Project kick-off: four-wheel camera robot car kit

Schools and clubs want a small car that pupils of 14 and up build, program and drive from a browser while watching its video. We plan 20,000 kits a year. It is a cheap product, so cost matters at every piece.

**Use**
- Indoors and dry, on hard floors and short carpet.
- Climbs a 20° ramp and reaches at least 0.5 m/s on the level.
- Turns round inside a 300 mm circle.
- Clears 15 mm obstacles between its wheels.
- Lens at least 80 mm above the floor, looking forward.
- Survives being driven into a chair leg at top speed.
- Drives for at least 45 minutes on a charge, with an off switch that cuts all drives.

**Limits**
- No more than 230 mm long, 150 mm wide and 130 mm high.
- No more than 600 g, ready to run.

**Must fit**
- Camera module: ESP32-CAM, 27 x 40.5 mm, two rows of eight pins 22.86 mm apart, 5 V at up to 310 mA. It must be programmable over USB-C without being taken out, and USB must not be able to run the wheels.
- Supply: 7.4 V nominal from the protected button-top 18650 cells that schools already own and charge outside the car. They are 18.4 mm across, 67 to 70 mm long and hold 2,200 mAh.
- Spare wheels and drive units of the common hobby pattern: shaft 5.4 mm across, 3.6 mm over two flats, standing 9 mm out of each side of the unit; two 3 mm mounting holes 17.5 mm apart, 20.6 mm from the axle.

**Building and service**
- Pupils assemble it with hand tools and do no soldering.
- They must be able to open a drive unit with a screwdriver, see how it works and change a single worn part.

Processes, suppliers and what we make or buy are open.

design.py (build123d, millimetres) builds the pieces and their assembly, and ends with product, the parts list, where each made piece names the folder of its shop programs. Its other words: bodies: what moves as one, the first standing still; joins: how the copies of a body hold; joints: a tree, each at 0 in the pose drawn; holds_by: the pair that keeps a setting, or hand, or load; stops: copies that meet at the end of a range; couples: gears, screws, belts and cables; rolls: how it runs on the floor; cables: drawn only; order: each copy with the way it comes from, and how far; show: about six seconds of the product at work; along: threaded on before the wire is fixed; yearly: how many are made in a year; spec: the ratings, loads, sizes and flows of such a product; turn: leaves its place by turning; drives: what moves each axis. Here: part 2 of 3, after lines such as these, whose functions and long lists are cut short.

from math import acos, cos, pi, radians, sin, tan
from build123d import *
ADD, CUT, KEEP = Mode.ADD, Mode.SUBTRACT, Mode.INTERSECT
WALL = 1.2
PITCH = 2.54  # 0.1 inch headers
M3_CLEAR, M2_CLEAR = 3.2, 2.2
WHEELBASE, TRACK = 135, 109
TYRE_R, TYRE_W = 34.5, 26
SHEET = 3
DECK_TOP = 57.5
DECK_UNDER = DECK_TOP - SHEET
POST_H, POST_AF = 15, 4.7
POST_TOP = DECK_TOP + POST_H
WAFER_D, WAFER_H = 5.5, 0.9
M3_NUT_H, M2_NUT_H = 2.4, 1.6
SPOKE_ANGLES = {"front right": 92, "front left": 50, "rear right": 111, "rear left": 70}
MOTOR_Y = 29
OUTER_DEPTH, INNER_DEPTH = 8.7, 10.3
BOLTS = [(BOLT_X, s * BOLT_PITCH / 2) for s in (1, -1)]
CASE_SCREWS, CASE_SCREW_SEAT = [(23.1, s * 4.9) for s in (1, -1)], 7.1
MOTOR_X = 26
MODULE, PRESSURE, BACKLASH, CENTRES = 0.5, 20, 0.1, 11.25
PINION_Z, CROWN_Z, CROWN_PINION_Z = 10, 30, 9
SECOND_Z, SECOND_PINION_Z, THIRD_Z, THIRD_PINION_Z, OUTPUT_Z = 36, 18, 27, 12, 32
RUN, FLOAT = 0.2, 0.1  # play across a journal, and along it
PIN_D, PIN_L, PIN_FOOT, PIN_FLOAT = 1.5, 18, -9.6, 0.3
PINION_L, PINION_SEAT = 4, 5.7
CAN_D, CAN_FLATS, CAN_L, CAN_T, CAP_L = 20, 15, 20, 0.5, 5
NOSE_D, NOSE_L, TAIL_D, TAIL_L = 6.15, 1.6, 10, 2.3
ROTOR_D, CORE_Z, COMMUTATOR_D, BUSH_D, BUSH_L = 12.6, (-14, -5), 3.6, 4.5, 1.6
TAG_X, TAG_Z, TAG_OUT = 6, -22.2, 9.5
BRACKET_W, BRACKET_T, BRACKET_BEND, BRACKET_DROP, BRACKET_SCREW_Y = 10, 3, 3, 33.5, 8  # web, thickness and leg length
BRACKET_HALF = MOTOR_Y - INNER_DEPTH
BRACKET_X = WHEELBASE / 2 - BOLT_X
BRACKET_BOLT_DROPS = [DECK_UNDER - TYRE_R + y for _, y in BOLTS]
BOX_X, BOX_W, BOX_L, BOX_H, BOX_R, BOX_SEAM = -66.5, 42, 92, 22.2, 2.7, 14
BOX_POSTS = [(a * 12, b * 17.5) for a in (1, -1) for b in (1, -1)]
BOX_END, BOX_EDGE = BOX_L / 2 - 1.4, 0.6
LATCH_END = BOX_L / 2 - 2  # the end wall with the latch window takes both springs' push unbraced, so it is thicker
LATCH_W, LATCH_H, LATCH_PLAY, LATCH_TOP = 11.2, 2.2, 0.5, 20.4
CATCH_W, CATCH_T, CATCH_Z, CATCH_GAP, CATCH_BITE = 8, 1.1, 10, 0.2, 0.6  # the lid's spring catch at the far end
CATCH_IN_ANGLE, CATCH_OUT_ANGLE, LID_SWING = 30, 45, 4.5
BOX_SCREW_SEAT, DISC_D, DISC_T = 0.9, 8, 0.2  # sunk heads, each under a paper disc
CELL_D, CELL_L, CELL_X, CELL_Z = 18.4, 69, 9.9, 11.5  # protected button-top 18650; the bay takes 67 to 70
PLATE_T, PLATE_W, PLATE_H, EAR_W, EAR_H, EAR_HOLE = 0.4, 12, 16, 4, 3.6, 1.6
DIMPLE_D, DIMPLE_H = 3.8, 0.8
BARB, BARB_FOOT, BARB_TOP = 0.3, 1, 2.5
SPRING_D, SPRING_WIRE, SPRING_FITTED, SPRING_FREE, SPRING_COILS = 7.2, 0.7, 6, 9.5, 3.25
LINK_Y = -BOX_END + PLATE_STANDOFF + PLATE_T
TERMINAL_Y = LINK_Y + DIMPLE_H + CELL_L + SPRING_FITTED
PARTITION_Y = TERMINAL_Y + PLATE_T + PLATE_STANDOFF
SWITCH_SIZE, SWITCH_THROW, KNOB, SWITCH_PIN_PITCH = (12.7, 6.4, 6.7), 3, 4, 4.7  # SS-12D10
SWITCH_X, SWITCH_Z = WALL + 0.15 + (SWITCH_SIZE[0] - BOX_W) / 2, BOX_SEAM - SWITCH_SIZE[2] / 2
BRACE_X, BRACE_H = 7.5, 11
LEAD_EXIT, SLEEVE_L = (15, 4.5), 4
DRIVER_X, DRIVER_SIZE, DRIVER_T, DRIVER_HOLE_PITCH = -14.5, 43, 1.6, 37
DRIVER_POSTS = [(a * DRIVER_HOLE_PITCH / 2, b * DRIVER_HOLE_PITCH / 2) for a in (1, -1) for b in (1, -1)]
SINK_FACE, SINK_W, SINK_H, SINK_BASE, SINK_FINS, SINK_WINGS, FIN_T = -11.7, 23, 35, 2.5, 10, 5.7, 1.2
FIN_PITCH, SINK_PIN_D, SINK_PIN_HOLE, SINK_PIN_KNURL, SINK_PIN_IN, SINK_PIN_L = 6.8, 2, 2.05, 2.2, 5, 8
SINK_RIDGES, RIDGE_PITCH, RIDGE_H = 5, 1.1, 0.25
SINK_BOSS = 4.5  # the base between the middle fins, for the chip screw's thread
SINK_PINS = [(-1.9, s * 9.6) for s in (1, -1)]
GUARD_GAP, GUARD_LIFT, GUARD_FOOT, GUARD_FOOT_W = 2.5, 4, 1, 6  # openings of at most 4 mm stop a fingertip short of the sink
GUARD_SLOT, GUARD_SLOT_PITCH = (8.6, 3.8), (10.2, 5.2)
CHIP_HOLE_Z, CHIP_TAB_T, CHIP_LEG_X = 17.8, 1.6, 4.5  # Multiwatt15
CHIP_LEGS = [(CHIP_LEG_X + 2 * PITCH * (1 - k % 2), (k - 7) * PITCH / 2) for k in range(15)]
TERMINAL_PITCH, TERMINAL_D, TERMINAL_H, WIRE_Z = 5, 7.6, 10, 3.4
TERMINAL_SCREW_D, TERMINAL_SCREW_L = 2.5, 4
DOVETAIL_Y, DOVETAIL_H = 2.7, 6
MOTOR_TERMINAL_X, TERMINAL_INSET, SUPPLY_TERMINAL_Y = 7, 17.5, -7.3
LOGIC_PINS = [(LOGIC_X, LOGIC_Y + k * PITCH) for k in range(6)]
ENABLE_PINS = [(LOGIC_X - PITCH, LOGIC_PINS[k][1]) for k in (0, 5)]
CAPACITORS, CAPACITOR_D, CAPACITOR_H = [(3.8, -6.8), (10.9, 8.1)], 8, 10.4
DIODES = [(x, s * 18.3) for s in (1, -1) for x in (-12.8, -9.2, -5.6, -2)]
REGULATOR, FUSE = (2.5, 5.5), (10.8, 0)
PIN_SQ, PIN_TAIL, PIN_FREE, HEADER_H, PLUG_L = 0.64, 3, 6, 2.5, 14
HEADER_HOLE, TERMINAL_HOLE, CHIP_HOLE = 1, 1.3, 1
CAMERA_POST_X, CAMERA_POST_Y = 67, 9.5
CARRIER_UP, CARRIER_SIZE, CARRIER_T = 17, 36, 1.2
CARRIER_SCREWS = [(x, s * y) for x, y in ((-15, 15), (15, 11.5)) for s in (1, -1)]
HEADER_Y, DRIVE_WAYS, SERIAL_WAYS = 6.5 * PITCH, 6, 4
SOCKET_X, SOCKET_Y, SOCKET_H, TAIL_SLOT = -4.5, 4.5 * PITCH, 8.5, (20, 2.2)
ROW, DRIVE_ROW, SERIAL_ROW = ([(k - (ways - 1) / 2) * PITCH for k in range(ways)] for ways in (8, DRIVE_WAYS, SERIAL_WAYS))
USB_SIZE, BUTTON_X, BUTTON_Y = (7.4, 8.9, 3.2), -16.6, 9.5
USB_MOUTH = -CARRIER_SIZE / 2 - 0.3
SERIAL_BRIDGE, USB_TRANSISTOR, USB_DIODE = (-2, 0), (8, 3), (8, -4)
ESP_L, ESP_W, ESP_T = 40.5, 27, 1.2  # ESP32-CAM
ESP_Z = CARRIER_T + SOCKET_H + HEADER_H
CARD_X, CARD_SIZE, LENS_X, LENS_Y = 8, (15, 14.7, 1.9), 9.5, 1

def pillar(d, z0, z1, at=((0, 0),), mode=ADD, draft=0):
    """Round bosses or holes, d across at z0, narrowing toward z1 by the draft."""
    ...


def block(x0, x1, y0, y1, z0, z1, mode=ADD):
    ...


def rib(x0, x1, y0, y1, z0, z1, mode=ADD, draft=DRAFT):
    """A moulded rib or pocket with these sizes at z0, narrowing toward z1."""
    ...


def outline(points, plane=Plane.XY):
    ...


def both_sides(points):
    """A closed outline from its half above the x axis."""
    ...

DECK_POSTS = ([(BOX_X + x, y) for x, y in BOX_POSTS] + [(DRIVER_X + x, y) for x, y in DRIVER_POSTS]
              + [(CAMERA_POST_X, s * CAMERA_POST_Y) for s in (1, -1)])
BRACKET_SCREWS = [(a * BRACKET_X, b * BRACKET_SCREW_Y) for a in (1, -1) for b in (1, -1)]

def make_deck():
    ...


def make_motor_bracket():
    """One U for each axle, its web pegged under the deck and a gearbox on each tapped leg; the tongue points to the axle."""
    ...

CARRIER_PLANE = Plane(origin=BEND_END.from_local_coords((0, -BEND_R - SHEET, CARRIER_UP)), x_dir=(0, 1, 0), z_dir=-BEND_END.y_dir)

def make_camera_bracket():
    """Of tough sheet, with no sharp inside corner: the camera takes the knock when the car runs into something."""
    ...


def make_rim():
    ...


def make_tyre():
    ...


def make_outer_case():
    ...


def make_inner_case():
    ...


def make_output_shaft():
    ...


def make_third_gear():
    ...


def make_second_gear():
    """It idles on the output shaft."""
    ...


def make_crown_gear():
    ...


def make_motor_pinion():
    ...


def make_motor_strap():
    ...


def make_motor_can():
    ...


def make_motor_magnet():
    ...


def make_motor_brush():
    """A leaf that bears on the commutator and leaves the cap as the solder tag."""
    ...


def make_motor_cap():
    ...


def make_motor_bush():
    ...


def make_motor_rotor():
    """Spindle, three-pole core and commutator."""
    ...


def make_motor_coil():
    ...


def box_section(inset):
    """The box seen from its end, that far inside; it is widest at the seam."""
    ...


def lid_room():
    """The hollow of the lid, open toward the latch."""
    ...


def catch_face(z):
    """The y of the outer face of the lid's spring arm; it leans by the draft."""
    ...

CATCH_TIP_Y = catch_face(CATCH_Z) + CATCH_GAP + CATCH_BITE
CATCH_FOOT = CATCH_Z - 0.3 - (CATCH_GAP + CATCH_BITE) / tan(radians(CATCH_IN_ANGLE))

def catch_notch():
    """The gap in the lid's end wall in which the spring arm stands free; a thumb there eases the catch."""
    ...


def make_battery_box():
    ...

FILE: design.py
def make_battery_lid():
    """Its tongue hooks into the window at the near end; the far end is pressed down until the catch clicks."""
    roof = BOX_H - WALL
    with BuildPart() as latch:
        block(-LATCH_W / 2, LATCH_W / 2, 0.1 - BOX_L / 2, 0.1 + WALL - LATCH_END, LATCH_TOP - LATCH_H, LATCH_TOP)
        fillet(latch.edges().filter_by(Axis.X).group_by(Axis.Y)[0], 0.7)
        block(-LATCH_W / 2, LATCH_W / 2, 0.1 - LATCH_END, 0.1 + WALL - LATCH_END, LATCH_TOP, roof)
        # its root is relieved, so that it passes over the cells as the tongue is drawn out
        with Locations(*[(s * CELL_X, 0.1 + WALL - LATCH_END, CELL_Z) for s in (1, -1)]):
            Cylinder(CELL_D / 2 + 2 * RUN, 2 * WALL, rotation=(90, 0, 0), mode=CUT)
    with BuildPart() as catch:
        shoulder = CATCH_Z + (CATCH_GAP + CATCH_BITE) / tan(radians(CATCH_OUT_ANGLE))
        profile = [(catch_face(roof) - CATCH_T, roof), (catch_face(CATCH_FOOT) - CATCH_T, CATCH_FOOT), (catch_face(CATCH_FOOT), CATCH_FOOT),
                   (CATCH_TIP_Y, CATCH_Z - 0.3), (CATCH_TIP_Y, CATCH_Z), (catch_face(shoulder), shoulder), (catch_face(roof), roof)]
        extrude(outline(profile, Plane.YZ), CATCH_W, both=True)
        rib(-CATCH_W / 2, CATCH_W / 2, 0, BOX_L, roof, 0, KEEP)
    with BuildPart() as lid:
        extrude(box_section(0), BOX_L, both=True)
        rib(-BOX_W, BOX_W, -LATCH_END - 0.05, BOX_L / 2, BOX_SEAM, BOX_H + 1, KEEP)
        fillet([e for e in lid.faces().sort_by(Axis.Y)[-1].edges() if e.center().Z > BOX_SEAM + 1], BOX_EDGE)
        add(lid_room(), mode=CUT)
        add(catch_notch(), mode=CUT)
        add(latch.part)
        add(catch.part)
        # a rib that holds the switch down, one between the cells, and a lug on the partition that keeps the tongue in its window
        rib(SWITCH_X - 4, SWITCH_X + 4, BOX_END - 3.5, BOX_END - 2.4, roof, BOX_SEAM + 0.1)
        rib(-0.6, 0.6, -30, 22, roof, roof - 3.5)
        rib(-2, 2, PARTITION_Y - WALL, PARTITION_Y, roof, BOX_SEAM - 1.5)
    return lid.part


def plate_outline(cells):
    """Corners of a contact plate and their radii, with an ear over each cell; y is the height above the cells' axis.
    A sharp barb on each edge bites into its hook, so that the plate stays in the open box when a cell is pulled out."""
    low, high, half = WALL - CELL_Z, WALL + PLATE_H - CELL_Z, max(cells) + PLATE_W / 2
    ears = [p for x in sorted(cells, reverse=True) for p in ((x + EAR_W / 2, high), (x + EAR_W / 2, high + EAR_H), (x - EAR_W / 2, high + EAR_H), (x - EAR_W / 2, high))]
    edge = [(half, low, PLATE_CORNER), (half, low + BARB_FOOT, 0), (half + BARB, low + BARB_TOP, 0), (half, low + BARB_TOP, 0), (half, high, PLATE_CORNER)]
    return edge + [(x, y, PLATE_CORNER) for x, y in ears] + [(-x, y, r) for x, y, r in edge[::-1]]


EAR_HOLE_Y = WALL + PLATE_H + EAR_H - EAR_W / 2 - CELL_Z
PLATE_CORNER = 0.5


def contact_plate(cells):
    """Its dimples touch a cell's plus button or centre a spring."""
    centres, corners = [(x, 0) for x in cells], plate_outline(cells)
    with BuildPart() as plate:
        with BuildSketch() as blank:
            Polygon(*[(x, y) for x, y, _ in corners], align=None)
            fillet([blank.vertices().sort_by_distance((x, y))[0] for x, y, r in corners if r], PLATE_CORNER)
        extrude(amount=PLATE_T)
        pillar(EAR_HOLE, 0, PLATE_T, [(x, EAR_HOLE_Y) for x in cells], CUT)
        pillar(DIMPLE_D + 2 * DIMPLE_H, PLATE_T, PLATE_T + DIMPLE_H, centres, draft=45)
        pillar(DIMPLE_D + 2 * DIMPLE_H, 0, DIMPLE_H, centres, CUT, 45)
    return plate.part


def make_link_plate():
    return contact_plate((CELL_X, -CELL_X))


def make_terminal_plate():
    return contact_plate((0,))


def make_cell_spring():
    with BuildPart() as spring:
        pillar(SPRING_D, 0, SPRING_FITTED)
        pillar(SPRING_D - 2 * SPRING_WIRE, 0, SPRING_FITTED, mode=CUT)
    return spring.part


def make_cell():
    with BuildPart() as cell:
        pillar(CELL_D, 0, CELL_L - 1.2)
        chamfer(cell.edges().filter_by(GeomType.CIRCLE), 0.4)
        pillar(6.6, CELL_L - 1.2, CELL_L)
    return cell.part


def make_insulating_disc():
    with BuildPart() as disc:
        pillar(DISC_D, 0, DISC_T)
    return disc.part


def make_lead_sleeve():
    """Shrunk on both leads before they go in, it bears on the wall and takes a pull on them."""
    with BuildPart() as sleeve:
        with BuildSketch(Plane.XZ):
            SlotOverall(5.4, 3.4, rotation=90)
            SlotOverall(3.6, 1.6, rotation=90, mode=CUT)
        extrude(amount=SLEEVE_L)
    return sleeve.part


def make_switch():
    """Its face is y = 0."""
    width, depth, height = SWITCH_SIZE
    reach = (KNOB + SWITCH_THROW) / 2
    with BuildPart() as switch:
        block(-width / 2, width / 2, -depth, 0, -height / 2, height / 2)
        block(-reach, reach, -1, 0, -KNOB / 2 - 0.05, KNOB / 2 + 0.05, CUT)
        block(-reach - 1, reach + 1, -3.1, -0.9, -KNOB / 2 - 0.55, KNOB / 2 + 0.55, CUT)
        for k in (-1, 0, 1):
            block(k * SWITCH_PIN_PITCH - 0.3, k * SWITCH_PIN_PITCH + 0.3, -depth - 2.8, -depth, -0.6, 0.6)
    return switch.part


def make_switch_slider():
    with BuildPart() as slider:
        block(-KNOB / 2, KNOB / 2, -1, 3.5, -KNOB / 2, KNOB / 2)
        block(-KNOB / 2 - 0.9, KNOB / 2 + 0.9, -3.05, -0.95, -KNOB / 2 - 0.5, KNOB / 2 + 0.5)
    return slider.part


# ---------------------------------------------------------------- driver

def poles(count):
    return [((k - (count - 1) / 2) * TERMINAL_PITCH, 0) for k in range(count)]


# Each terminal on the board: its place, and how many poles it has. Wires enter along its -y.
TERMINALS = {"right": (Pos(MOTOR_TERMINAL_X, -TERMINAL_INSET), 2), "left": (Pos(MOTOR_TERMINAL_X, TERMINAL_INSET) * Rot(0, 0, 180), 2),
             "supply": (Pos(TERMINAL_INSET, SUPPLY_TERMINAL_Y) * Rot(0, 0, 90), 3)}
POLES = [place * Pos(x, y) for place, count in TERMINALS.values() for x, y in poles(count)]


def make_driver_board():
    with BuildPart() as board:
        with BuildSketch():
            RectangleRounded(DRIVER_SIZE, DRIVER_SIZE, 1)
        extrude(amount=DRIVER_T)
        for d, places in ((M3_CLEAR, DRIVER_POSTS), (HEADER_HOLE, LOGIC_PINS + ENABLE_PINS), (TERMINAL_HOLE, [tuple(p.position)[:2] for p in POLES]),
                          (CHIP_HOLE, [(SINK_FACE + x, y) for x, y in CHIP_LEGS]), (SINK_PIN_D + 0.2, [(SINK_FACE + x, y) for x, y in SINK_PINS])):
            pillar(d, 0, DRIVER_T, places, CUT)
    return board.part


def sink_section():
    """The extruded section: the chip's face is x = 0, between two wings; four fins point back, the outer ones ridged."""
    edge, fin = SINK_W / 2, FIN_T / 2
    points = [(0, edge - FIN_T), (SINK_WINGS, edge - FIN_T), (SINK_WINGS, edge), (-SINK_BASE, edge), (-SINK_BASE - 1.3, 1.5 * FIN_PITCH + fin)]
    for k in range(SINK_RIDGES, 0, -1):
        points += [(k * RIDGE_PITCH - SINK_FINS + along, 1.5 * FIN_PITCH + fin + out) for along, out in ((0, 0), (-0.3, RIDGE_H), (-0.6, 0))]
    points += [(-SINK_FINS, 1.5 * FIN_PITCH + fin), (-SINK_FINS, 1.5 * FIN_PITCH - fin), (-SINK_BASE - 1.5, 1.5 * FIN_PITCH - fin), (-SINK_BASE, FIN_PITCH + 0.2)]
    points += [(-SINK_BASE, FIN_PITCH / 2 + fin + 0.2), (-SINK_FINS, FIN_PITCH / 2 + fin), (-SINK_FINS, FIN_PITCH / 2 - fin), (-SINK_BOSS, FIN_PITCH / 2 - fin - 0.2)]
    return points + [(x, -y) for x, y in points[::-1]]


def make_heat_sink():
    with BuildPart() as sink:
        extrude(outline(sink_section()), SINK_H, dir=(0, 0, 1))
        pillar(SINK_PIN_HOLE, 0, SINK_PIN_IN + 1, SINK_PINS, CUT)
        with Locations((0, 0, CHIP_HOLE_Z)):
            Cylinder(1.5, 2 * SINK_BOSS, rotation=(0, 90, 0), mode=CUT)
    return sink.part


def make_sink_pin():
    """Its knurl is drawn as a plain band."""
    with BuildPart() as pin:
        add(dowel(SINK_PIN_D, SINK_PIN_L))
        pillar(SINK_PIN_KNURL, SINK_PIN_L - SINK_PIN_IN, SINK_PIN_L - 1)
    return pin.part


def make_sink_guard():
    """It stands on the driver board, z = 0; air comes in under its front and sides and leaves through the roof."""
    x0, x1 = SINK_FACE - SINK_FINS - GUARD_GAP, SINK_FACE + SINK_WINGS + GUARD_GAP
    half, roof = SINK_W / 2 + GUARD_GAP, SINK_H + GUARD_GAP
    hole, reach = DRIVER_HOLE_PITCH / 2, GUARD_FOOT_W / 2
    with BuildPart() as guard:
        rib(x0 - WALL, x1 + WALL, -half - WALL, half + WALL, 0, roof + WALL)
        fillet([e for e in guard.edges() if e.center().Z > 1], 1)
        rib(x0, x1, -half, half, 0, roof, CUT)
        with Locations(*[((x0 + x1) / 2 + a * GUARD_SLOT_PITCH[0] / 2, b * GUARD_SLOT_PITCH[1], roof) for a in (1, -1) for b in range(-2, 3)]):
            Box(*GUARD_SLOT, 4 * WALL, mode=CUT)
        rib(reach - hole, x1 + 10, -DRIVER_SIZE, DRIVER_SIZE, 0, GUARD_LIFT, CUT)
        for s in (1, -1):
            rib(-hole - reach, reach - hole, s * (half + 0.3), s * (hole + reach), 0, GUARD_FOOT)
        pillar(M3_CLEAR, 0, GUARD_FOOT, DRIVER_POSTS[2:], CUT)
    return guard.part


def make_bridge_chip():
    """L298N in Multiwatt15, its tab against the sink at x = 0, on thermal paste."""
    with BuildPart() as chip:
        block(0, CHIP_TAB_T, -10, 10, 3.2, CHIP_HOLE_Z + 2.8)
        chamfer(chip.edges().filter_by(Axis.X).group_by(Axis.Z)[-1], 2)
        block(0, 4.6, -10, 10, 3.2, 13.9)
        with Locations((0, 0, CHIP_HOLE_Z)):
            Cylinder(1.85, 4 * CHIP_TAB_T, rotation=(0, 90, 0), mode=CUT)
        for x, y in CHIP_LEGS:
            leg = [(2.5, 3.3), (2.5, 2), (x - 0.25, 1.2), (x - 0.25, -PIN_TAIL), (x + 0.25, -PIN_TAIL), (x + 0.25, 1.6), (3, 2.4), (3, 3.3)]
            extrude(outline(leg, Plane.XZ.offset(-y)), 0.35, both=True)
    return chip.part


def terminal_block(count):
    half = TERMINAL_D / 2
    with BuildPart() as body:
        extrude(outline([(-half, 0), (half, 0), (half, 6.5), (half - 1.6, TERMINAL_H), (0.9 - half, TERMINAL_H), (-half, 6.5)], Plane.YZ), count * TERMINAL_PITCH / 2, both=True)
        # a dovetail on one end and its groove in the other join such blocks in a row
        for end, mode in ((-count * TERMINAL_PITCH / 2, ADD), (count * TERMINAL_PITCH / 2, CUT)):
            extrude(outline([(end + x, DOVETAIL_Y + y) for x, y in both_sides([(-0.5, 0.5), (0, 0.3)])]), DOVETAIL_H, dir=(0, 0, 1), mode=mode)
        for x, _ in poles(count):
            block(x - 1.8, x + 1.8, -half, 2, 1.5, 6, CUT)
        pillar(3.8, 6, TERMINAL_H, poles(count), CUT)
        pillar(1, 0, 1.5, poles(count), CUT)
    return body.part


def make_motor_terminal():
    return terminal_block(2)


def make_supply_terminal():
    return terminal_block(3)


def make_terminal_clamp():
    """Cage and solder pin of one pole; the screw presses the wire on its anvil."""
    with BuildPart() as clamp:
        block(-1.8, 1.8, -2.6, 2, 1.5, 6)
        block(-1.5, 1.5, -2.6, 2, WIRE_Z - 0.9, WIRE_Z + 0.9, CUT)
        pillar(2, WIRE_Z - 0.9, WIRE_Z - PIN_SQ / 2)
        pillar(TERMINAL_SCREW_D, WIRE_Z, 6, mode=CUT)
        pillar(1, -PIN_TAIL - 0.5, 1.5)
    return clamp.part


def make_capacitor():
    with BuildPart() as capacitor:
        pillar(CAPACITOR_D, 1.2, CAPACITOR_H)
        fillet(capacitor.edges().group_by(Axis.Z)[-1], 0.5)
        with BuildSketch() as seat:
            Rectangle(CAPACITOR_D + 0.3, CAPACITOR_D + 0.3)
            chamfer(seat.vertices().group_by(Axis.X)[0], 1.2)
        extrude(amount=1.2)
    return capacitor.part


def surface_part(length, width, height, leads):
    """A body soldered flat on its board; leads: (x, width, how far it reaches along y)."""
    with BuildPart() as part:
        block(-length / 2, length / 2, -width / 2, width / 2, 0, height)
        for x, lead_w, reach in leads:
            block(x - lead_w / 2, x + lead_w / 2, 0, reach, 0, 0.2)
    return part.part


def make_diode():
    return surface_part(2.6, 4.3, 2.2, [(0, 1.4, s * 2.55) for s in (1, -1)])


def make_regulator():
    return surface_part(6.6, 6.1, 2.3, [(0, 5.2, 5), (2.3, 0.7, -5), (-2.3, 0.7, -5)])


def make_fuse():
    return surface_part(3.2, 4.5, 1, [])


def make_serial_bridge():
    return surface_part(9.9, 3.9, 1.6, [((k - 3.5) * PITCH / 2, 0.4, s * 3) for k in range(8) for s in (1, -1)])


def make_usb_transistor():
    return surface_part(2.9, 1.3, 1.1, [(0, 0.4, 1.2), (0.95, 0.4, -1.2), (-0.95, 0.4, -1.2)])


def square_holes(places, size, z0, z1, mode=CUT):
    with Locations(*[(x, y, (z0 + z1) / 2) for x, y in places]):
        Box(size, size, abs(z1 - z0), mode=mode)


def header_strip(places):
    with BuildPart() as strip:
        with BuildSketch():
            with Locations(*places):
                RectangleRounded(PITCH + 0.02, PITCH + 0.02, 0.4)
        extrude(amount=HEADER_H)
        square_holes(places, PIN_SQ - 0.02, 0, HEADER_H)
    return strip.part


def make_logic_header():
    return header_strip(LOGIC_PINS + ENABLE_PINS)


def make_drive_header():
    return header_strip([(x, 0) for x in DRIVE_ROW])


def make_serial_header():
    return header_strip([(x, 0) for x in SERIAL_ROW])


def make_header_pin():
    with BuildPart() as pin:
        square_holes([(0, 0)], PIN_SQ, -PIN_TAIL + 0.5, HEADER_H + PIN_FREE, ADD)
    return pin.part


def make_enable_jumper():
    with BuildPart() as jumper:
        block(-PITCH + 0.05, PITCH - 0.05, -1.2, 1.2, 0, PIN_FREE + 0.3)
        square_holes([(s * PITCH / 2, 0) for s in (1, -1)], PIN_SQ - 0.02, 0, PIN_FREE + 0.3)
    return jumper.part


def plug_shell():
    with BuildPart() as shell:
        square_holes([(0, 0)], PITCH - 0.06, 0, PLUG_L, ADD)
        block(-0.7, 0.7, 0.95 - PITCH / 2 - 0.7, -PITCH, 4.5, 8, CUT)
        pillar(1.6, PLUG_L - 3, PLUG_L, mode=CUT)
    return shell.part


def make_socket_plug():
    with BuildPart() as plug:
        add(plug_shell())
        square_holes([(0, 0)], PIN_SQ - 0.02, 0, PIN_FREE + 0.5)
    return plug.part


def make_pin_plug():
    with BuildPart() as plug:
        add(plug_shell())
        square_holes([(0, 0)], PIN_SQ, -PIN_FREE + 0.5, 0, ADD)
    return plug.part


# ---------------------------------------------------------------- camera

HEADER_PINS = [(x, -HEADER_Y) for x in DRIVE_ROW] + [(x, HEADER_Y) for x in SERIAL_ROW]
SOCKET_PINS = [(SOCKET_X + x, s * SOCKET_Y) for s in (-1, 1) for x in ROW]


def make_carrier_board():
    with BuildPart() as board:
        with BuildSketch():
            RectangleRounded(CARRIER_SIZE, CARRIER_SIZE, 1.5)
        extrude(amount=CARRIER_T)
        pillar(M2_CLEAR, 0, CARRIER_T, CARRIER_SCREWS, CUT)
        pillar(HEADER_HOLE, 0, CARRIER_T, HEADER_PINS + SOCKET_PINS, CUT)
    return board.part


def make_camera_socket():
    row = [(x, 0) for x in ROW]
    with BuildPart() as socket:
        block(-4 * PITCH - 0.2, 4 * PITCH + 0.2, -1.25, 1.25, 0, SOCKET_H)
        square_holes(row, PIN_SQ - 0.02, SOCKET_H - PIN_FREE - 0.5, SOCKET_H)
        square_holes(row, 0.5, -PIN_TAIL, 0, ADD)
    return socket.part


def make_usb_socket():
    """USB-C receptacle; its mouth is x = 0."""
    length, width, height = USB_SIZE
    with BuildPart() as socket:
        with BuildSketch(Plane.YZ):
            with Locations((0, height / 2)):
                RectangleRounded(width, height, 1.3)
        extrude(amount=length)
        with BuildSketch(Plane.YZ):
            with Locations((0, height / 2)):
                RectangleRounded(8.34, 2.56, 1.1)
                Rectangle(6.7, 0.7, mode=CUT)
        extrude(amount=6.2, mode=CUT)
    return socket.part


def make_button():
    """B3U-3000P, pushed from the side: its plunger stands out over the carrier's edge."""
    with BuildPart() as button:
        block(-1.25, 1.25, -1.5, 1.5, 0, 1.2)
        extrude(outline(both_sides([(-1.95, 0.45), (-1.65, 0.85), (-1.25, 0.85)]), Plane.XY.offset(0.2)), 0.9, dir=(0, 0, 1))
    return button.part


def make_camera_board():
    """ESP32-CAM, x = 0 at its card end: headers, radio module, memory, regulator and reset key behind, flex socket in front."""
    row = [(CARRIER_SIZE / 2 + x, y) for x, y in SOCKET_PINS]
    with BuildPart() as board:
        with BuildSketch():
            with Locations((ESP_L / 2, 0)):
                RectangleRounded(ESP_L, ESP_W, 2)
        extrude(amount=ESP_T)
        for s in (1, -1):
            block(row[0][0] - PITCH / 2, row[-1][0] + PITCH / 2, s * SOCKET_Y - 1.25, s * SOCKET_Y + 1.25, -HEADER_H, 0)
        square_holes(row, PIN_SQ, -HEADER_H - PIN_FREE, ESP_T + 1.4, ADD)
        block(ESP_L - 25.5, ESP_L, -9, 9, -0.8, 0)
        pillar(0.7, -0.8, 0, [(ESP_L - 25.5, (k - 4.5) * PITCH / 2) for k in range(10)], CUT)
        block(8.5, 13.5, 3, 8, -1.6, 0)
        for k in range(4):
            y = 5.5 + (k - 1.5) * PITCH / 2
            block(7.5, 14.5, y - 0.2, y + 0.2, -0.9, 0)
        block(2, 8.5, -4, -0.5, -1.7, 0)
        block(1, 4, -9.5, -5.5, -1.5, 0)
        pillar(1.8, -1.5, -2, [(2.5, -7.5)])
        block(23, 28, -8, 8, ESP_T, ESP_T + 2)
    return board.part


def make_radio_shield():
    with BuildPart() as shield:
        block(ESP_L - 24.3, ESP_L - 6.7, -8, 8, -3.2, -0.8)
        chamfer(shield.edges().group_by(Axis.Z)[0], 0.3)
    return shield.part


def make_card_socket():
    length, width, height = CARD_SIZE
    with BuildPart() as socket:
        block(CARD_X - length / 2, CARD_X + length / 2, -width / 2, width / 2, ESP_T, ESP_T + height)
        block(0, CARD_X + length / 2 - 1, -5.6, 5.6, ESP_T + 0.6, ESP_T + height - 0.3, CUT)
    return socket.part


LENS_FOOT = ESP_T + CARD_SIZE[2]
LENS_FRONT = LENS_FOOT + 4.6


def make_camera():
    """OV2640 lens unit, stuck on the card socket, with its flex."""
    with BuildPart() as camera:
        block(LENS_X - 4.25, LENS_X + 4.25, LENS_Y - 4.25, LENS_Y + 4.25, LENS_FOOT, LENS_FOOT + 2.2)
        block(LENS_X, 23, LENS_Y - 3, LENS_Y + 3, LENS_FOOT, LENS_FOOT + 0.2)
        pillar(8, LENS_FOOT + 2.2, LENS_FOOT + 3.4, [(LENS_X, LENS_Y)])
        pillar(7, LENS_FOOT + 3.4, LENS_FRONT, [(LENS_X, LENS_Y)])
        chamfer(camera.edges().group_by(Axis.Z)[-1], 0.3)
        pillar(4, LENS_FRONT, LENS_FRONT - 0.7, [(LENS_X, LENS_Y)], CUT, 55)
    return camera.part


def make_flash_lamp():
    with BuildPart() as lamp:
        block(28.5, 31.5, 9, 12, ESP_T, ESP_T + 0.8)
    return lamp.part


# ---------------------------------------------------------------- standard parts

def screw(d, length, head_d, head_h, crown, point=0.3):
    """A cross-recessed screw; the head bears on z = 0."""
    with BuildPart() as part:
        pillar(head_d, 0, head_h)
        fillet(part.edges().group_by(Axis.Z)[-1], crown)
        pillar(d, 0, point - length)
        pillar(d, point - length, -length, draft=45 if point < d / 2 else 25)
        with Locations((0, 0, head_h)):
            for turn in (0, 90):
                Box(0.55 * head_d, 0.22 * d, 1.2 * head_h, rotation=(0, 0, turn), mode=CUT)
    return part.part


def hexagon(flats, height, thread):
    with BuildPart() as part:
        with BuildSketch():
            RegularPolygon(flats / 2, 6, major_radius=False)
        extrude(amount=height)
        edge = flats / 2 - 0.05
        revolve(outline([(thread / 2, 0), (edge, 0), (edge + 0.7, 0.4), (edge + 0.7, height - 0.4), (edge, height), (thread / 2, height)], Plane.XZ), Axis.Z, mode=KEEP)
    return part.part


def dowel(d, length):
    with BuildPart() as part:
        pillar(d, 0, length)
        chamfer(part.edges().filter_by(GeomType.CIRCLE), d / 10)
    return part.part


# ---------------------------------------------------------------- where everything stands

CORNERS = {"front right": (1, -1), "front left": (1, 1), "rear right": (-1, -1), "rear left": (-1, 1)}
UNITS = [Location(Plane(origin=(a * WHEELBASE / 2, b * MOTOR_Y, TYRE_R), x_dir=(-a, 0, 0), z_dir=(0, b, 0))) for a, b in CORNERS.values()]
MOTORS = [unit * Location(Plane(origin=(MOTOR_X, 0, 0), x_dir=(0, 1, 0), z_dir=(-1, 0, 0))) for unit in UNITS]
OVER = Rot(180, 0, 0)


def train_angles(corner):
    """How far output shaft, third, second and crown gear and rotor stand turned, each tooth in its gap."""
    a, b = CORNERS[corner]
    output = -b * (SPOKE_ANGLES[corner] - 180 * (a > 0))
    third = 180 + (180 - output * OUTPUT_Z) / THIRD_PINION_Z
    second = ((180 - third) * THIRD_Z + 180) / SECOND_PINION_Z
    crown = 180 + (180 - second * SECOND_Z) / CROWN_PINION_Z
    return [Rot(0, 0, angle) for angle in (output, third, second, crown, (180 + crown * CROWN_Z) / PINION_Z - 90)]


OUTPUTS, THIRDS, SECONDS, CROWNS, ROTORS = zip(*[
    (unit * turn[0], unit * Pos(CENTRES, 0) * turn[1], unit * turn[2], unit * Pos(CENTRES, 0) * turn[3], motor * turn[4])
    for unit, motor, turn in zip(UNITS, MOTORS, map(train_angles, CORNERS))])
WHEELS = [shaft * Pos(0, 0, TRACK / 2 - MOTOR_Y) for shaft in OUTPUTS]
BOX = Pos(BOX_X, 0, POST_TOP)
SWITCH = BOX * Pos(SWITCH_X, BOX_END, SWITCH_Z)
TO_FAR, TO_NEAR = Rot(0, 0, 180) * Rot(90, 0, 0), Rot(90, 0, 0)
DRIVER = Pos(DRIVER_X, 0, POST_TOP)
ON_DRIVER = DRIVER * Pos(0, 0, DRIVER_T)
SINK = ON_DRIVER * Pos(SINK_FACE, 0)
FOOT = Pos(CAMERA_POST_X, 0, POST_TOP)
CARRIER = FOOT * Location(CARRIER_PLANE)
ON_CARRIER = CARRIER * Pos(0, 0, CARRIER_T)
ESP = CARRIER * Pos(-CARRIER_SIZE / 2, 0, ESP_Z)
LOGIC_PLUGS = [ON_DRIVER * Pos(x, y, HEADER_H + 1.5) * Rot(0, 0, 90) for x, y in LOGIC_PINS[1:5]]
CAMERA_PLUGS = [CARRIER * Pos(x, y, -HEADER_H) * OVER for x, y in HEADER_PINS[:DRIVE_WAYS]]
SUPPLY_PLUGS = [ON_DRIVER * pole * Pos(0, -TERMINAL_D / 2 - 1.2, WIRE_Z) * Rot(90, 0, 180) for pole in POLES[5:]]

if __name__ == "__main__":
    post, m3_nut, m2_nut = hexagon(POST_AF, POST_H, 3), hexagon(5.5, M3_NUT_H, 3), hexagon(4, M2_NUT_H, 2)
    bracket_screw, deck_screw, board_screw = (screw(3, length, WAFER_D, WAFER_H, 0.4) for length in (10, 8, 6))
    gearbox_bolt, carrier_screw, chip_screw = screw(3, 25, 5.6, 2.4, 1.3), screw(2, 8, 4, 1.6, 0.8), screw(3, 6, 5.6, 2.4, 1.3)
    case_screw = screw(1.9, 13, 3.6, 1.6, 0.7, 1.5)
    terminal_screw = screw(TERMINAL_SCREW_D, TERMINAL_SCREW_L, 3.6, 1.5, 0.5)
    gear_pin, sink_pin, disc = dowel(PIN_D, PIN_L), make_sink_pin(), make_insulating_disc()
    bracket, rim, tyre, strap = make_motor_bracket(), make_rim(), make_tyre(), make_motor_strap()
    outer_case, inner_case, pinion = make_outer_case(), make_inner_case(), make_motor_pinion()
    output_shaft, third_gear, second_gear, crown_gear = make_output_shaft(), make_third_gear(), make_second_gear(), make_crown_gear()
    can, cap, magnet, bush, brush = make_motor_can(), make_motor_cap(), make_motor_magnet(), make_motor_bush(), make_motor_brush()
    rotor, coil = make_motor_rotor(), make_motor_coil()
    terminal_plate, spring, cell = make_terminal_plate(), make_cell_spring(), make_cell()
    motor_terminal, clamp, capacitor, header_pin = make_motor_terminal(), make_terminal_clamp(), make_capacitor(), make_header_pin()
    jumper, socket_plug, pin_plug = make_enable_jumper(), make_socket_plug(), make_pin_plug()
    camera_socket, button, diode = make_camera_socket(), make_button(), make_diode()
    assembly = Compound(children=[
        Pos(0, 0, DECK_UNDER) * make_deck(),  # Deck-1
        *[Pos(x, y, DECK_TOP) * post for x, y in DECK_POSTS],  # Post
        *[Pos(x, y, DECK_UNDER) * OVER * deck_screw for x, y in DECK_POSTS],  # Deck screw
        *[Pos(x, y, DECK_TOP) * bracket_screw for x, y in BRACKET_SCREWS],  # Bracket screw
        *[FOOT * Pos(0, s * CAMERA_POST_Y, SHEET) * deck_screw for s in (1, -1)],  # Deck screw
        *[Pos(a * BRACKET_X, 0, DECK_UNDER) * Rot(0, 0, 90 - 90 * a) * bracket for a in (1, -1)],  # Motor bracket
        *[Pos(x, y, DECK_UNDER - BRACKET_T) * OVER * m3_nut for x, y in BRACKET_SCREWS],  # M3 nut
        *[unit * Pos(x, y, OUTER_DEPTH) * gearbox_bolt for unit in UNITS for x, y in BOLTS],  # Gearbox bolt
        *[unit * outer_case for unit in UNITS],  # Outer case
        *[unit * OVER * inner_case for unit in UNITS],  # Inner case
        *[unit * Pos(x, y, CASE_SCREW_SEAT) * case_screw for unit in UNITS for x, y in CASE_SCREWS],  # Case screw
        *[unit * Pos(CENTRES, 0, PIN_FOOT) * gear_pin for unit in UNITS],  # Gear pin
        *[place * output_shaft for place in OUTPUTS],  # Output shaft
        *[place * third_gear for place in THIRDS],  # Third gear
        *[place * second_gear for place in SECONDS],  # Second gear
        *[place * crown_gear for place in CROWNS],  # Crown gear
        *[place * Pos(0, 0, PINION_SEAT) * pinion for place in ROTORS],  # Motor pinion
        *[place * rotor for place in ROTORS],  # Motor rotor
        *[place * Rot(0, 0, 120 * k) * coil for place in ROTORS for k in range(3)],  # Motor coil
        *[motor * can for motor in MOTORS],  # Motor can
        *[motor * cap for motor in MOTORS],  # Motor cap
        *[motor * Rot(0, 0, turn) * magnet for motor in MOTORS for turn in (0, 180)],  # Motor magnet
        *[motor * Pos(0, 0, z) * bush for motor in MOTORS for z in (NOSE_L - CAN_T - BUSH_L, -CAN_L - CAP_L - BUSH_L / 2)],  # Motor bush
        *[motor * Pos(0, 0, TAG_Z) * Rot(0, turn, 0) * brush for motor in MOTORS for turn in (0, 180)],  # Motor brush
        *[unit * strap for unit in UNITS],  # Motor strap
        *[wheel * rim for wheel in WHEELS],  # Rim
        *[wheel * tyre for wheel in WHEELS],  # Tyre
        BOX * make_battery_box(),  # Battery box-1
        BOX * make_battery_lid(),  # Battery lid-1
        *[BOX * Pos(x, y, BOX_SCREW_SEAT) * board_screw for x, y in BOX_POSTS],  # Board screw
        *[BOX * Pos(x, y, BOX_SCREW_SEAT + WAFER_H) * disc for x, y in BOX_POSTS],  # Insulating disc
        BOX * Pos(0, LINK_Y - PLATE_T, CELL_Z) * TO_FAR * make_link_plate(),  # Link plate-1
        *[BOX * Pos(s * CELL_X, TERMINAL_Y + PLATE_T, CELL_Z) * TO_NEAR * terminal_plate for s in (1, -1)],  # Terminal plate
        BOX * Pos(CELL_X, TERMINAL_Y, CELL_Z) * TO_NEAR * spring,  # Cell spring-1
        BOX * Pos(-CELL_X, LINK_Y, CELL_Z) * TO_FAR * spring,  # Cell spring-2
        BOX * Pos(CELL_X, TERMINAL_Y - SPRING_FITTED, CELL_Z) * TO_NEAR * cell,  # Cell-1
        BOX * Pos(-CELL_X, LINK_Y + SPRING_FITTED, CELL_Z) * TO_FAR * cell,  # Cell-2
        BOX * Pos(LEAD_EXIT[0], BOX_END, LEAD_EXIT[1]) * make_lead_sleeve(),  # Lead sleeve-1
        SWITCH * make_switch(),  # Switch-1
        SWITCH * Pos(SWITCH_THROW / 2, 0) * make_switch_slider(),  # Switch slider-1
        DRIVER * make_driver_board(),  # Driver board-1
        *[ON_DRIVER * Pos(x, y, GUARD_FOOT * (x < 0)) * board_screw for x, y in DRIVER_POSTS],  # Board screw
        SINK * make_heat_sink(),  # Heat sink-1
        *[SINK * Pos(x, y, SINK_PIN_IN - SINK_PIN_L) * sink_pin for x, y in SINK_PINS],  # Sink pin
        SINK * make_bridge_chip(),  # Bridge chip-1
        SINK * Pos(CHIP_TAB_T, 0, CHIP_HOLE_Z) * Rot(0, 90, 0) * chip_screw,  # Chip screw-1
        ON_DRIVER * make_sink_guard(),  # Sink guard-1
        *[ON_DRIVER * TERMINALS[side][0] * motor_terminal for side in ("right", "left")],  # Motor terminal
        ON_DRIVER * TERMINALS["supply"][0] * make_supply_terminal(),  # Supply terminal-1
        *[ON_DRIVER * pole * clamp for pole in POLES],  # Terminal clamp
        *[ON_DRIVER * pole * Pos(0, 0, WIRE_Z + PIN_SQ / 2 + TERMINAL_SCREW_L) * terminal_screw for pole in POLES],  # Terminal screw
        *[ON_DRIVER * Pos(x, y) * Rot(0, 0, 90) * capacitor for x, y in CAPACITORS],  # Capacitor
        ON_DRIVER * Pos(*REGULATOR) * make_regulator(),  # Regulator-1
        ON_DRIVER * Pos(*FUSE) * make_fuse(),  # Fuse-1
        ON_DRIVER * make_logic_header(),  # Logic header-1
        *[ON_DRIVER * Pos(x, y) * header_pin for x, y in LOGIC_PINS + ENABLE_PINS],  # Header pin
        *[ON_DRIVER * Pos(x + PITCH / 2, y, HEADER_H) * jumper for x, y in ENABLE_PINS],  # Enable jumper
        FOOT * make_camera_bracket(),  # Camera bracket-1
        CARRIER * make_carrier_board(),  # Carrier board-1
        *[ON_CARRIER * Pos(x, y) * carrier_screw for x, y in CARRIER_SCREWS],  # Carrier screw
        *[CARRIER * Pos(x, y, -SHEET) * OVER * m2_nut for x, y in CARRIER_SCREWS],  # M2 nut
        CARRIER * Pos(0, -HEADER_Y) * OVER * make_drive_header(),  # Drive header-1
        CARRIER * Pos(0, HEADER_Y) * OVER * make_serial_header(),  # Serial header-1
        *[CARRIER * Pos(x, y) * OVER * header_pin for x, y in HEADER_PINS],  # Header pin
        *[ON_CARRIER * Pos(SOCKET_X, s * SOCKET_Y) * camera_socket for s in (-1, 1)],  # Camera socket
        ON_CARRIER * Pos(USB_MOUTH, 0) * make_usb_socket(),  # USB socket-1
        *[ON_CARRIER * Pos(BUTTON_X, s * BUTTON_Y) * button for s in (-1, 1)],  # Button
        ON_CARRIER * Pos(*SERIAL_BRIDGE) * make_serial_bridge(),  # Serial bridge-1
        ON_CARRIER * Pos(*USB_TRANSISTOR) * make_usb_transistor(),  # USB transistor-1
        *[place * diode for place in [ON_DRIVER * Pos(x, y) for x, y in DIODES] + [ON_CARRIER * Pos(*USB_DIODE)]],  # Diode
        ESP * make_camera_board(),  # Camera board-1
        ESP * make_radio_shield(),  # Radio shield-1
        ESP * make_card_socket(),  # Card socket-1
        ESP * make_camera(),  # Camera-1
        ESP * make_flash_lamp(),  # Flash lamp-1
        *[place * socket_plug for place in LOGIC_PLUGS + CAMERA_PLUGS],  # Socket plug
        *[place * pin_plug for place in SUPPLY_PLUGS],  # Pin plug
    ])


# ---------------------------------------------------------------- wiring

MOTOR_WIRE, JUMPER_WIRE = 1.6, 1.3  # 22 and 26 AWG


def spot(place, x=0, y=0, z=0):
    return tuple((place * Pos(x, y, z)).position)


def lead(d, colour, *points):
    """A wire on the frame, on a smooth line through these points."""
    points = [Vector(p) for p in points]
    legs = [(q - p).normalized() for p, q in zip(points, points[1:])]
    ways = [(u + v).normalized() for u, v in zip([legs[0], *legs], [*legs, legs[-1]])]
    return {"d": d, "finish": colour + " plastic", "through": [["frame", [round(v, 2) for v in p], [round(v, 3) for v in w]] for p, w in zip(points, ways)]}


def motor_leads():
    """From the side terminals round a coil of slack under the driver, down through the deck, to the motors' tags."""
    leads = []
    for motor, (a, b) in zip(MOTORS, CORNERS.values()):
        for plus, colour in ((1, "#d3170f"), (-1, "black")):
            pole = ON_DRIVER * POLES[(0 if b < 0 else 2) + (plus < 0)]
            rank = (a > 0) * 2 + (plus < 0)
            lane, x0, y0, z0 = b * (14.4 - 3.6 * rank), *spot(pole, 0.7 * a, -TERMINAL_D / 2, WIRE_Z)
            down, wide, low = lane - b * 1.7, b * (25 + 0.9 * rank), rank * 0.5
            path = [spot(pole, 0.7 * a, -1, WIRE_Z), (x0, y0, z0), (x0 - 2, wide, z0 - 1.5), (x0 - 9, wide + b, 72.5 - low), (-23, wide, 70.5 - low / 3),
                    (-28.5 + low, (lane + wide) / 2, 70), (-22, lane, 69.8), (-5 - low, lane, 69.2), (1 - low, lane, 64.2), (-4 - low, lane, 59.2), (-15, lane, 58.6 + low),
                    (-25 + low, lane, 59), (-30 + low, (lane + down) / 2, 63.8), (-25 + low, down, 68.6), (-19.5 + rank, down, 64), (-17 + rank, down, DECK_TOP), (-16.5 + 1.3 * rank, down, DECK_UNDER - 0.5)]
            x, y, z = spot(motor, plus * TAG_X, TAG_OUT - 0.6, TAG_Z)
            if a > 0:
                path += [(-8 + rank, down, 51.5 + low), (3, down, 50.5 + low)]
                path += [(14, down, 48.5), (22, b * 13, 48.5), (24, b * 16.5, 44)] if z > TYRE_R else [(11, down, 47.5), (16, b * 11, 39), (17.5, b * 15, 31)]
            else:
                path += [(-17.5, down, 50), (-22, b * 15, 48), (-23, b * 17.5, 44)] if z > TYRE_R else [(-14.5, down, 48), (-16.5, b * 13, 39), (-18, b * 16, 31.5)]
            leads.append(lead(MOTOR_WIRE, colour, *path, (x, y, z)))
    return leads

def battery_leads():
    ear, pin_y, (exit_x, exit_z) = CELL_Z + EAR_HOLE_Y, BOX_END - SWITCH_SIZE[1] - 2.2, LEAD_EXIT
    inside = lambda *points: [spot(BOX, *p) for p in points]
    plus, minus = (ON_DRIVER * pole for pole in POLES[4:6])
    return [
        lead(MOTOR_WIRE, "#c8102e", *inside((-CELL_X, TERMINAL_Y + PLATE_T, ear), (-CELL_X - 2.5, pin_y - 0.8, ear), (SWITCH_X - SWITCH_PIN_PITCH + 1, pin_y, BOX_SEAM + 2),
                                            (SWITCH_X - SWITCH_PIN_PITCH, pin_y, SWITCH_Z + 0.6))),
        lead(MOTOR_WIRE, "#c8102e", *inside((SWITCH_X, pin_y, SWITCH_Z + 0.6), (SWITCH_X + 0.5, pin_y + 0.2, BOX_SEAM), (SWITCH_X + 5, pin_y + 1.2, BOX_SEAM + 2), (0, pin_y + 1.5, BOX_SEAM + 1.5),
                                            (BRACE_X + 0.5, pin_y + 1.2, BRACE_H + 2), (exit_x - 3.5, pin_y + 0.4, 8), (exit_x - 1.8, pin_y + 0.6, exit_z - 0.3),
                                            (exit_x - 0.1, BOX_END - SLEEVE_L - 0.5, exit_z - 1), (exit_x, BOX_END - 1, exit_z - 1), (exit_x, BOX_L / 2 + 0.5, exit_z - 1), (exit_x + 5, BOX_L / 2 + 5, exit_z - 1)),
             (-37, 46, 76), (-22, 35, 70), (-2, 29, 66.5), (9, 22, 68.5), (17, 13, 74.5), (25, 6, 77.5), (28.5, -1, 73.5), (23, -8, 68.5), (15, -12, 70.3), (10.5, -12.5, 75),
             spot(plus, 0, -TERMINAL_D / 2, WIRE_Z), spot(plus, 0, -1, WIRE_Z)),
        lead(MOTOR_WIRE, "black", *inside((CELL_X, TERMINAL_Y + PLATE_T, ear), (CELL_X + 2.5, TERMINAL_Y + 3.5, ear - 1.5), (exit_x, pin_y - 0.1, 10.5), (exit_x, BOX_END - SLEEVE_L - 0.5, exit_z + 1.2),
                                          (exit_x, BOX_END - 0.5, exit_z + 1), (exit_x, BOX_L / 2 + 0.5, exit_z + 1), (exit_x + 5, BOX_L / 2 + 5, exit_z + 1)),
             (-37, 46, 78), (-22, 36, 72), (-2, 30, 68.5), (9, 24, 71.5), (18, 14, 78.5), (26, 8, 82.7), (30.5, 2, 78), (25, -4, 71.5), (16, -8, 71.5), (11, -9.8, 73.8),
             spot(minus, -1.1, -TERMINAL_D / 2, WIRE_Z - 1.1), spot(minus, -0.9, -1, WIRE_Z)),
    ]


def jumper_leads():
    leads = []
    for k, colour in enumerate(("#7a2f5c", "grey", "white", "black")):
        start, end, rise = LOGIC_PLUGS[k], CAMERA_PLUGS[k + 2], 0.7 * k
        y0, y1 = spot(start)[1], spot(end)[1]
        arch = [(6.5 - rise / 2, 102), (11 - rise / 2, 107.3 + rise), (18, 109 + rise), (28, 105.5 + rise), (39, 95 + rise), (50, 84 + rise / 2), (56.5, 79.7)]
        leads.append(lead(JUMPER_WIRE, colour, spot(start, z=PLUG_L - 2), spot(start, z=PLUG_L + 1), *[(x, y0 + (y1 - y0) * i / 6, z) for i, (x, z) in enumerate(arch)],
                          spot(end, z=PLUG_L + 1), spot(end, z=PLUG_L - 2)))
    for k, colour in enumerate(("#e8541a", "#f2c52e")):
        start, end, out = SUPPLY_PLUGS[k], CAMERA_PLUGS[1 - k], 1.4 * k
        y0, y1 = spot(start)[1], spot(end)[1]
        leads.append(lead(JUMPER_WIRE, colour, spot(start, z=PLUG_L - 2), spot(start, z=PLUG_L + 0.5), (26 + out, y0, 74.5), (30.5 + out, -5 + out, 66.5), (33.5 + out, -5, DECK_TOP), (34 + out, -5, 51),
                          (32 + out, -4, 44.5 - out / 2), (27, -2.5, 43.5 - out), (24.5 - out, -1, 48), (27.5 - out, -1, 54), (32.5 - out, -1, 58.5 + out / 2), (42, -5, 61 + out), (51, -13, 60 + out / 2),
                          (59, -18 - out, 60.5), (62.5 - out, -19 - out, 65.5), (57.5 - out, -18.5 - out, 74.5), (52 - out, -17 - out, 81.5), (50.5 - out / 2, y1 - 5, 83), (55, y1 - 0.5, 80.5),
                          spot(end, z=PLUG_L + 1), spot(end, z=PLUG_L - 2)))
    return leads


# ---------------------------------------------------------------- the product

def copies(name, first, last=None):
    return [f"{name}-{k}" for k in range(first, (last or first) + 1)]


def share(name, k, each=1):
    """The copies of a piece that belong to the k-th drive unit."""
    return copies(name, each * (k - 1) + 1, each * k)


def put(names, way=(0, 0, 1), travel=30):
    return {"put": [names] if isinstance(names, str) else names, "from": list(way), "travel": travel}


def made(folder, material, finish, **more):
    return {"folder": folder, "material": material, "finish": finish, **more}


def bought(name, material, finish, grams, **more):
    return {"bought": name, "material": material, "finish": finish, "grams": grams, **more}


def thread(male, z0, z1, d=3, pitch=0.5):
    return [{"male": male, "d": d, "pitch": pitch, "from": [0, 0, z0], "to": [0, 0, z1]}]


NUMBERED = [(k, corner, a, b) for k, (corner, (a, b)) in enumerate(CORNERS.items(), 1)]
MOTOR_PARTS = (("Motor can", 1), ("Motor cap", 1), ("Motor magnet", 2), ("Motor bush", 2), ("Motor brush", 2), ("Motor rotor", 1), ("Motor coil", 3))
ESP_PARTS = ["Camera board-1", "Radio shield-1", "Card socket-1", "Camera-1", "Flash lamp-1"]
HEADER_SPANS = {"Logic header-1": (1, 8), "Drive header-1": (9, 14), "Serial header-1": (15, 18)}
FORWARD, BACKWARD, DOWN = tuple(CARRIER_PLANE.z_dir), tuple(-CARRIER_PLANE.z_dir), (0, 0, -1)


def gearmotor_steps(k, a, b):
    out = (0, b, 0)
    return [
        {"group": f"motor {k}", "steps": [{"put": [c for name, each in MOTOR_PARTS for c in share(name, k, each)]}, put(f"Motor pinion-{k}", (a, 0, 0), 10)]},
        {"group": f"gearmotor {k}", "steps": [
            {"put": [f"Inner case-{k}"]},
            *[put(name, out, 40) for name in (f"Gear pin-{k}", f"Output shaft-{k}", f"Third gear-{k}", f"Second gear-{k}", f"@motor {k}", f"Crown gear-{k}", f"Outer case-{k}")],
            put(share("Case screw", k, 2), out), put(f"Motor strap-{k}", (-a, 0, 0))]},
        put(f"@gearmotor {k}", DOWN, 40), put(share("Gearbox bolt", k, 2), out)]


MOTOR, ESP32_CAM = "130 DC motor 3-6 V, 9600 rpm at 4.5 V, 5 ohm winding, knurled spindle", "ESP32-CAM module 5 V 310 mA with OV2640 camera"
TERMINAL, HEADER, SLIDE_SWITCH = "KF301 screw terminal, 5 mm pitch, 16 A", "pin header 2.54 mm 3 A", "slide switch SS-12D10 5 A"
YELLOW, GEAR_WHITE, BLACK, BLUE = "#f8d514 plastic", "#f3efe4 plastic", "#1d1d1f plastic", "#2472d8 plastic"
WHEEL_RPM, WHEEL_RATED, WHEEL_STALL = 200, 0.03, 0.078  # 4.1 mN m/A x 48 x 50%, less 0.08 A idle: 0.39 A rated, 0.87 A at the peak, on full cells
MOTOR_OHMS, FULL_VOLTS = 5, 8.4

product = {
    "name": "Four-wheel camera robot car kit",
    "yearly": 20000,
    "pieces": {
        "Deck": made("deck", "acrylic", BLACK),
        "Camera bracket": made("camera_bracket", "ABS", BLACK),
        "Motor bracket": made("motor_bracket", "aluminium 5052-H32", "black anodised", threads=[
            {"male": False, "d": 3, "pitch": 0.5, "from": [0, s * BRACKET_HALF, -drop], "to": [0, s * (BRACKET_HALF - BRACKET_T), -drop]} for s in (1, -1) for drop in BRACKET_BOLT_DROPS]),
        "Rim": made("rim", "ABS", YELLOW),
        "Tyre": made("tyre", "rubber NR", "black rubber"),
        "Outer case": made("outer_case", "ABS", YELLOW),
        "Inner case": made("inner_case", "ABS", YELLOW),
        "Output shaft": made("output_shaft", "PA6", GEAR_WHITE),
        "Third gear": made("third_gear", "acetal (POM)", GEAR_WHITE),
        "Second gear": made("second_gear", "acetal (POM)", GEAR_WHITE),
        "Crown gear": made("crown_gear", "acetal (POM)", GEAR_WHITE),
        "Motor pinion": made("motor_pinion", "acetal (POM)", GEAR_WHITE),
        "Motor strap": made("motor_strap", "LDPE", "clear", flexible=True),
        "Battery box": made("battery_box", "ABS", "#343436 plastic"),
        "Battery lid": made("battery_lid", "ABS", "#343436 plastic"),
        "Link plate": made("link_plate", "steel DC01", "nickel"),
        "Terminal plate": made("terminal_plate", "steel DC01", "nickel"),
        "Cell spring": made("cell_spring", "spring steel", "nickel"),
        "Driver board": made("driver_board", "FR4", "#b5222a plastic"),
        "Heat sink": made("heat_sink", "aluminium 6063-T6", "black anodised",
                          threads=[{"male": False, "d": 3, "pitch": 0.5, "from": [0, 0, CHIP_HOLE_Z], "to": [-SINK_BOSS, 0, CHIP_HOLE_Z]}]),
        "Sink guard": made("sink_guard", "PA6", BLACK),
        "Carrier board": made("carrier_board", "FR4", BLACK),
        "Motor can": bought(MOTOR, "steel DC01", "zinc steel", 5.2),
        "Motor cap": bought(MOTOR, "PA6", BLACK, 0.9),
        "Motor magnet": bought(MOTOR, "ferrite", "dark grey paint", 2.4),
        "Motor bush": bought(MOTOR, "sintered bronze", "bronze", 0.15),
        "Motor brush": bought(MOTOR, "phosphor bronze", "copper", 0.07),
        "Motor rotor": bought(MOTOR, "steel", "steel", 4.6),
        "Motor coil": bought(MOTOR, "copper", "copper", 0.6),
        "Cell": bought("protected 18650 Li-ion cell 3.7 V 2200 mAh, button top", "steel", "#2f62b8 plastic", 45),
        "Insulating disc": bought("self-adhesive insulating disc 8 x 0.2", "fish paper", "#3f6b52 paint", 0.01),
        "Lead sleeve": bought("adhesive-lined heat-shrink sleeve 6 to 2", "polyolefin", BLACK, 0.04),
        "Switch": bought(SLIDE_SWITCH, "steel", "zinc steel", 1.2),
        "Switch slider": bought(SLIDE_SWITCH, "acetal (POM)", BLACK, 0.2),
        "Bridge chip": bought("L298N dual bridge 2 A, Multiwatt15", "epoxy", BLACK, 4.5),
        "Motor terminal": bought(TERMINAL, "PA6", BLUE, 0.5),
        "Supply terminal": bought(TERMINAL, "PA6", BLUE, 0.8),
        "Terminal clamp": bought(TERMINAL, "brass", "nickel", 0.5, threads=thread(False, WIRE_Z + 0.9, 6, TERMINAL_SCREW_D, 0.45)),
        "Terminal screw": bought(TERMINAL, "steel", "nickel", 0.25, threads=thread(True, 0, -TERMINAL_SCREW_L, TERMINAL_SCREW_D, 0.45)),
        "Capacitor": bought("electrolytic capacitor 220 uF 35 V, 8 x 10", "aluminium", "aluminium", 0.9),
        "Diode": bought("Schottky diode SS24 2 A 40 V, SMA", "epoxy", BLACK, 0.07),
        "Regulator": bought("LF50 low-dropout regulator 5 V 0.5 A, DPAK", "epoxy", BLACK, 0.3),
        "Fuse": bought("resettable fuse 2 A 12 V, 1812", "epoxy", BLACK, 0.05),
        "Logic header": bought(HEADER, "PBT-GF30", BLACK, 0.2),
        "Drive header": bought(HEADER, "PBT-GF30", BLACK, 0.15),
        "Serial header": bought(HEADER, "PBT-GF30", BLACK, 0.1),
        "Header pin": bought(HEADER, "brass", "nickel", 0.04),
        "Enable jumper": bought("jumper shunt 2.54 mm", "PBT-GF30", BLACK, 0.1),
        "Socket plug": bought("Dupont female plug 2.54 mm, crimped on its jumper", "PA6", BLACK, 0.15),
        "Pin plug": bought("Dupont male plug 2.54 mm, crimped on its jumper", "PA6", BLACK, 0.15),
        "Camera socket": bought("socket strip 1 x 8, 2.54 mm", "PBT-GF30", BLACK, 0.7),
        "USB socket": bought("USB-C receptacle 16 pin", "stainless steel 304", "nickel", 0.8),
        "Button": bought("side-push tactile switch B3U-3000P, 50 mA", "stainless steel 304", "nickel", 0.05),
        "Serial bridge": bought("CH340C USB serial bridge, SOP-16", "epoxy", BLACK, 0.15),
        "USB transistor": bought("P-channel MOSFET AO3401 30 V 4 A, SOT-23", "epoxy", BLACK, 0.01),
        "Camera board": bought(ESP32_CAM, "FR4", BLACK, 6.8),
        "Radio shield": bought(ESP32_CAM, "nickel silver", "nickel", 1.5),
        "Card socket": bought(ESP32_CAM, "stainless steel 304", "stainless steel", 0.7),
        "Camera": bought(ESP32_CAM, "PC", BLACK, 0.9),
        "Flash lamp": bought(ESP32_CAM, "silicone", "#f5e9a0 plastic", 0.05),
        "Post": bought("hexagon standoff M3x15, tapped through", "brass C360", "brass", 1.6, threads=thread(False, 0, POST_H)),
        "Bracket screw": bought("wafer head screw M3x10, nylon locking patch", "steel", "nickel", 0.65, threads=thread(True, 0, -10)),
        "Deck screw": bought("wafer head screw M3x8, nylon locking patch", "steel", "nickel", 0.55, threads=thread(True, 0, -8)),
        "Board screw": bought("wafer head screw M3x6, nylon locking patch", "steel", "nickel", 0.45, threads=thread(True, 0, -6)),
        "Gearbox bolt": bought("pan head screw M3x25, nylon locking patch", "steel", "nickel", 1.5, threads=thread(True, 0, -25)),
        "Carrier screw": bought("pan head screw M2x8, nylon locking patch", "steel", "nickel", 0.25, threads=thread(True, 0, -8, 2, 0.4)),
        "Chip screw": {"bought": "ISO7045 M3x6"},
        "Case screw": {"bought": "TAPPING 1.9x13"},
        "M3 nut": {"bought": "ISO4032 M3"},
        "M2 nut": {"bought": "ISO4032 M2"},
        "Gear pin": bought("ground axle pin 1.5 x 18, length within 0.1", "hardened steel", "steel", 0.25),
        "Sink pin": bought("knurled solder pin 2 x 8, tinned", "brass", "tin", 0.2),
    },
    "bodies": {
        "frame": ["Deck-1"],
        "slider": ["Switch slider-1"],
        **{f"{corner} {body}": [c for name, each in parts for c in share(name, k, each)] for k, corner, _, _ in NUMBERED for body, parts in (
            ("wheel", (("Output shaft", 1), ("Rim", 1), ("Tyre", 1))), ("third gear", (("Third gear", 1),)), ("second gear", (("Second gear", 1),)),
            ("crown gear", (("Crown gear", 1),)), ("rotor", (("Motor rotor", 1), ("Motor coil", 3), ("Motor pinion", 1))))},
    },
    "joins": [
        # The tyre is stretched on between the rim's lips; the pinion sits on the spindle's knurl, which is drawn plain
        *[[f"{one}-{k}", f"{other}-{k}", how] for k, *_ in NUMBERED for one, other, how in (
            ("Rim", "Output shaft", "press"), ("Tyre", "Rim", "press"), ("Motor pinion", "Motor rotor", "press"), ("Outer case", "Motor strap", "snap"), ("Inner case", "Motor strap", "snap"))],
        ["Cell spring-1", "Terminal plate-1", "solder"], ["Cell spring-2", "Link plate-1", "solder"], ["Battery lid-1", "Battery box-1", "snap"],
        *[[plate, "Battery box-1", "press"] for plate in ["Link plate-1", *copies("Terminal plate", 1, 2)]],
        *[[disc, head, "glue"] for disc, head in zip(copies("Insulating disc", 1, 4), copies("Board screw", 1, 4))],
        *[[pin, other, how] for pin in copies("Sink pin", 1, 2) for other, how in (("Heat sink-1", "press"), ("Driver board-1", "solder"))],
        *[[part, "Driver board-1", "solder"] for part in ["Bridge chip-1", *copies("Terminal clamp", 1, 7), *copies("Capacitor", 1, 2), *copies("Header pin", 1, 8),
                                                     "Regulator-1", "Fuse-1", *copies("Diode", 1, 8)]],
        *[[part, "Carrier board-1", "solder"] for part in ["USB socket-1", *copies("Button", 1, 2), *copies("Camera socket", 1, 2), *copies("Header pin", 9, 18),
                                                      "Serial bridge-1", "USB transistor-1", "Diode-9"]],
        *[[strip, pin, "press"] for strip, span in HEADER_SPANS.items() for pin in copies("Header pin", *span)],
        *[["Camera board-1", socket, "press"] for socket in copies("Camera socket", 1, 2)],
        ["Enable jumper-1", "Header pin-1", "press"], ["Enable jumper-2", "Header pin-6", "press"],
        *[[plug, pin, "press"] for plug, pin in zip(copies("Socket plug", 1, 10), copies("Header pin", 2, 5) + copies("Header pin", 9, 14))],
    ],
    "joints": [
        *[{"name": f"{corner} {body}", "type": "hinge", "on": "frame", "moves": f"{corner} {body}", "at": spot(places[k - 1]), "axis": axis} for k, corner, a, _ in NUMBERED
          for body, places, axis in (("wheel", OUTPUTS, [0, 1, 0]), ("third gear", THIRDS, [0, 1, 0]), ("second gear", SECONDS, [0, 1, 0]), ("crown gear", CROWNS, [0, 1, 0]), ("rotor", ROTORS, [-a, 0, 0]))],
        {"name": "power switch", "type": "slide", "on": "frame", "moves": "slider", "at": spot(SWITCH), "axis": [-1, 0, 0], "range": [0, SWITCH_THROW], "holds_by": ["Switch slider-1", "Switch-1"]},
    ],
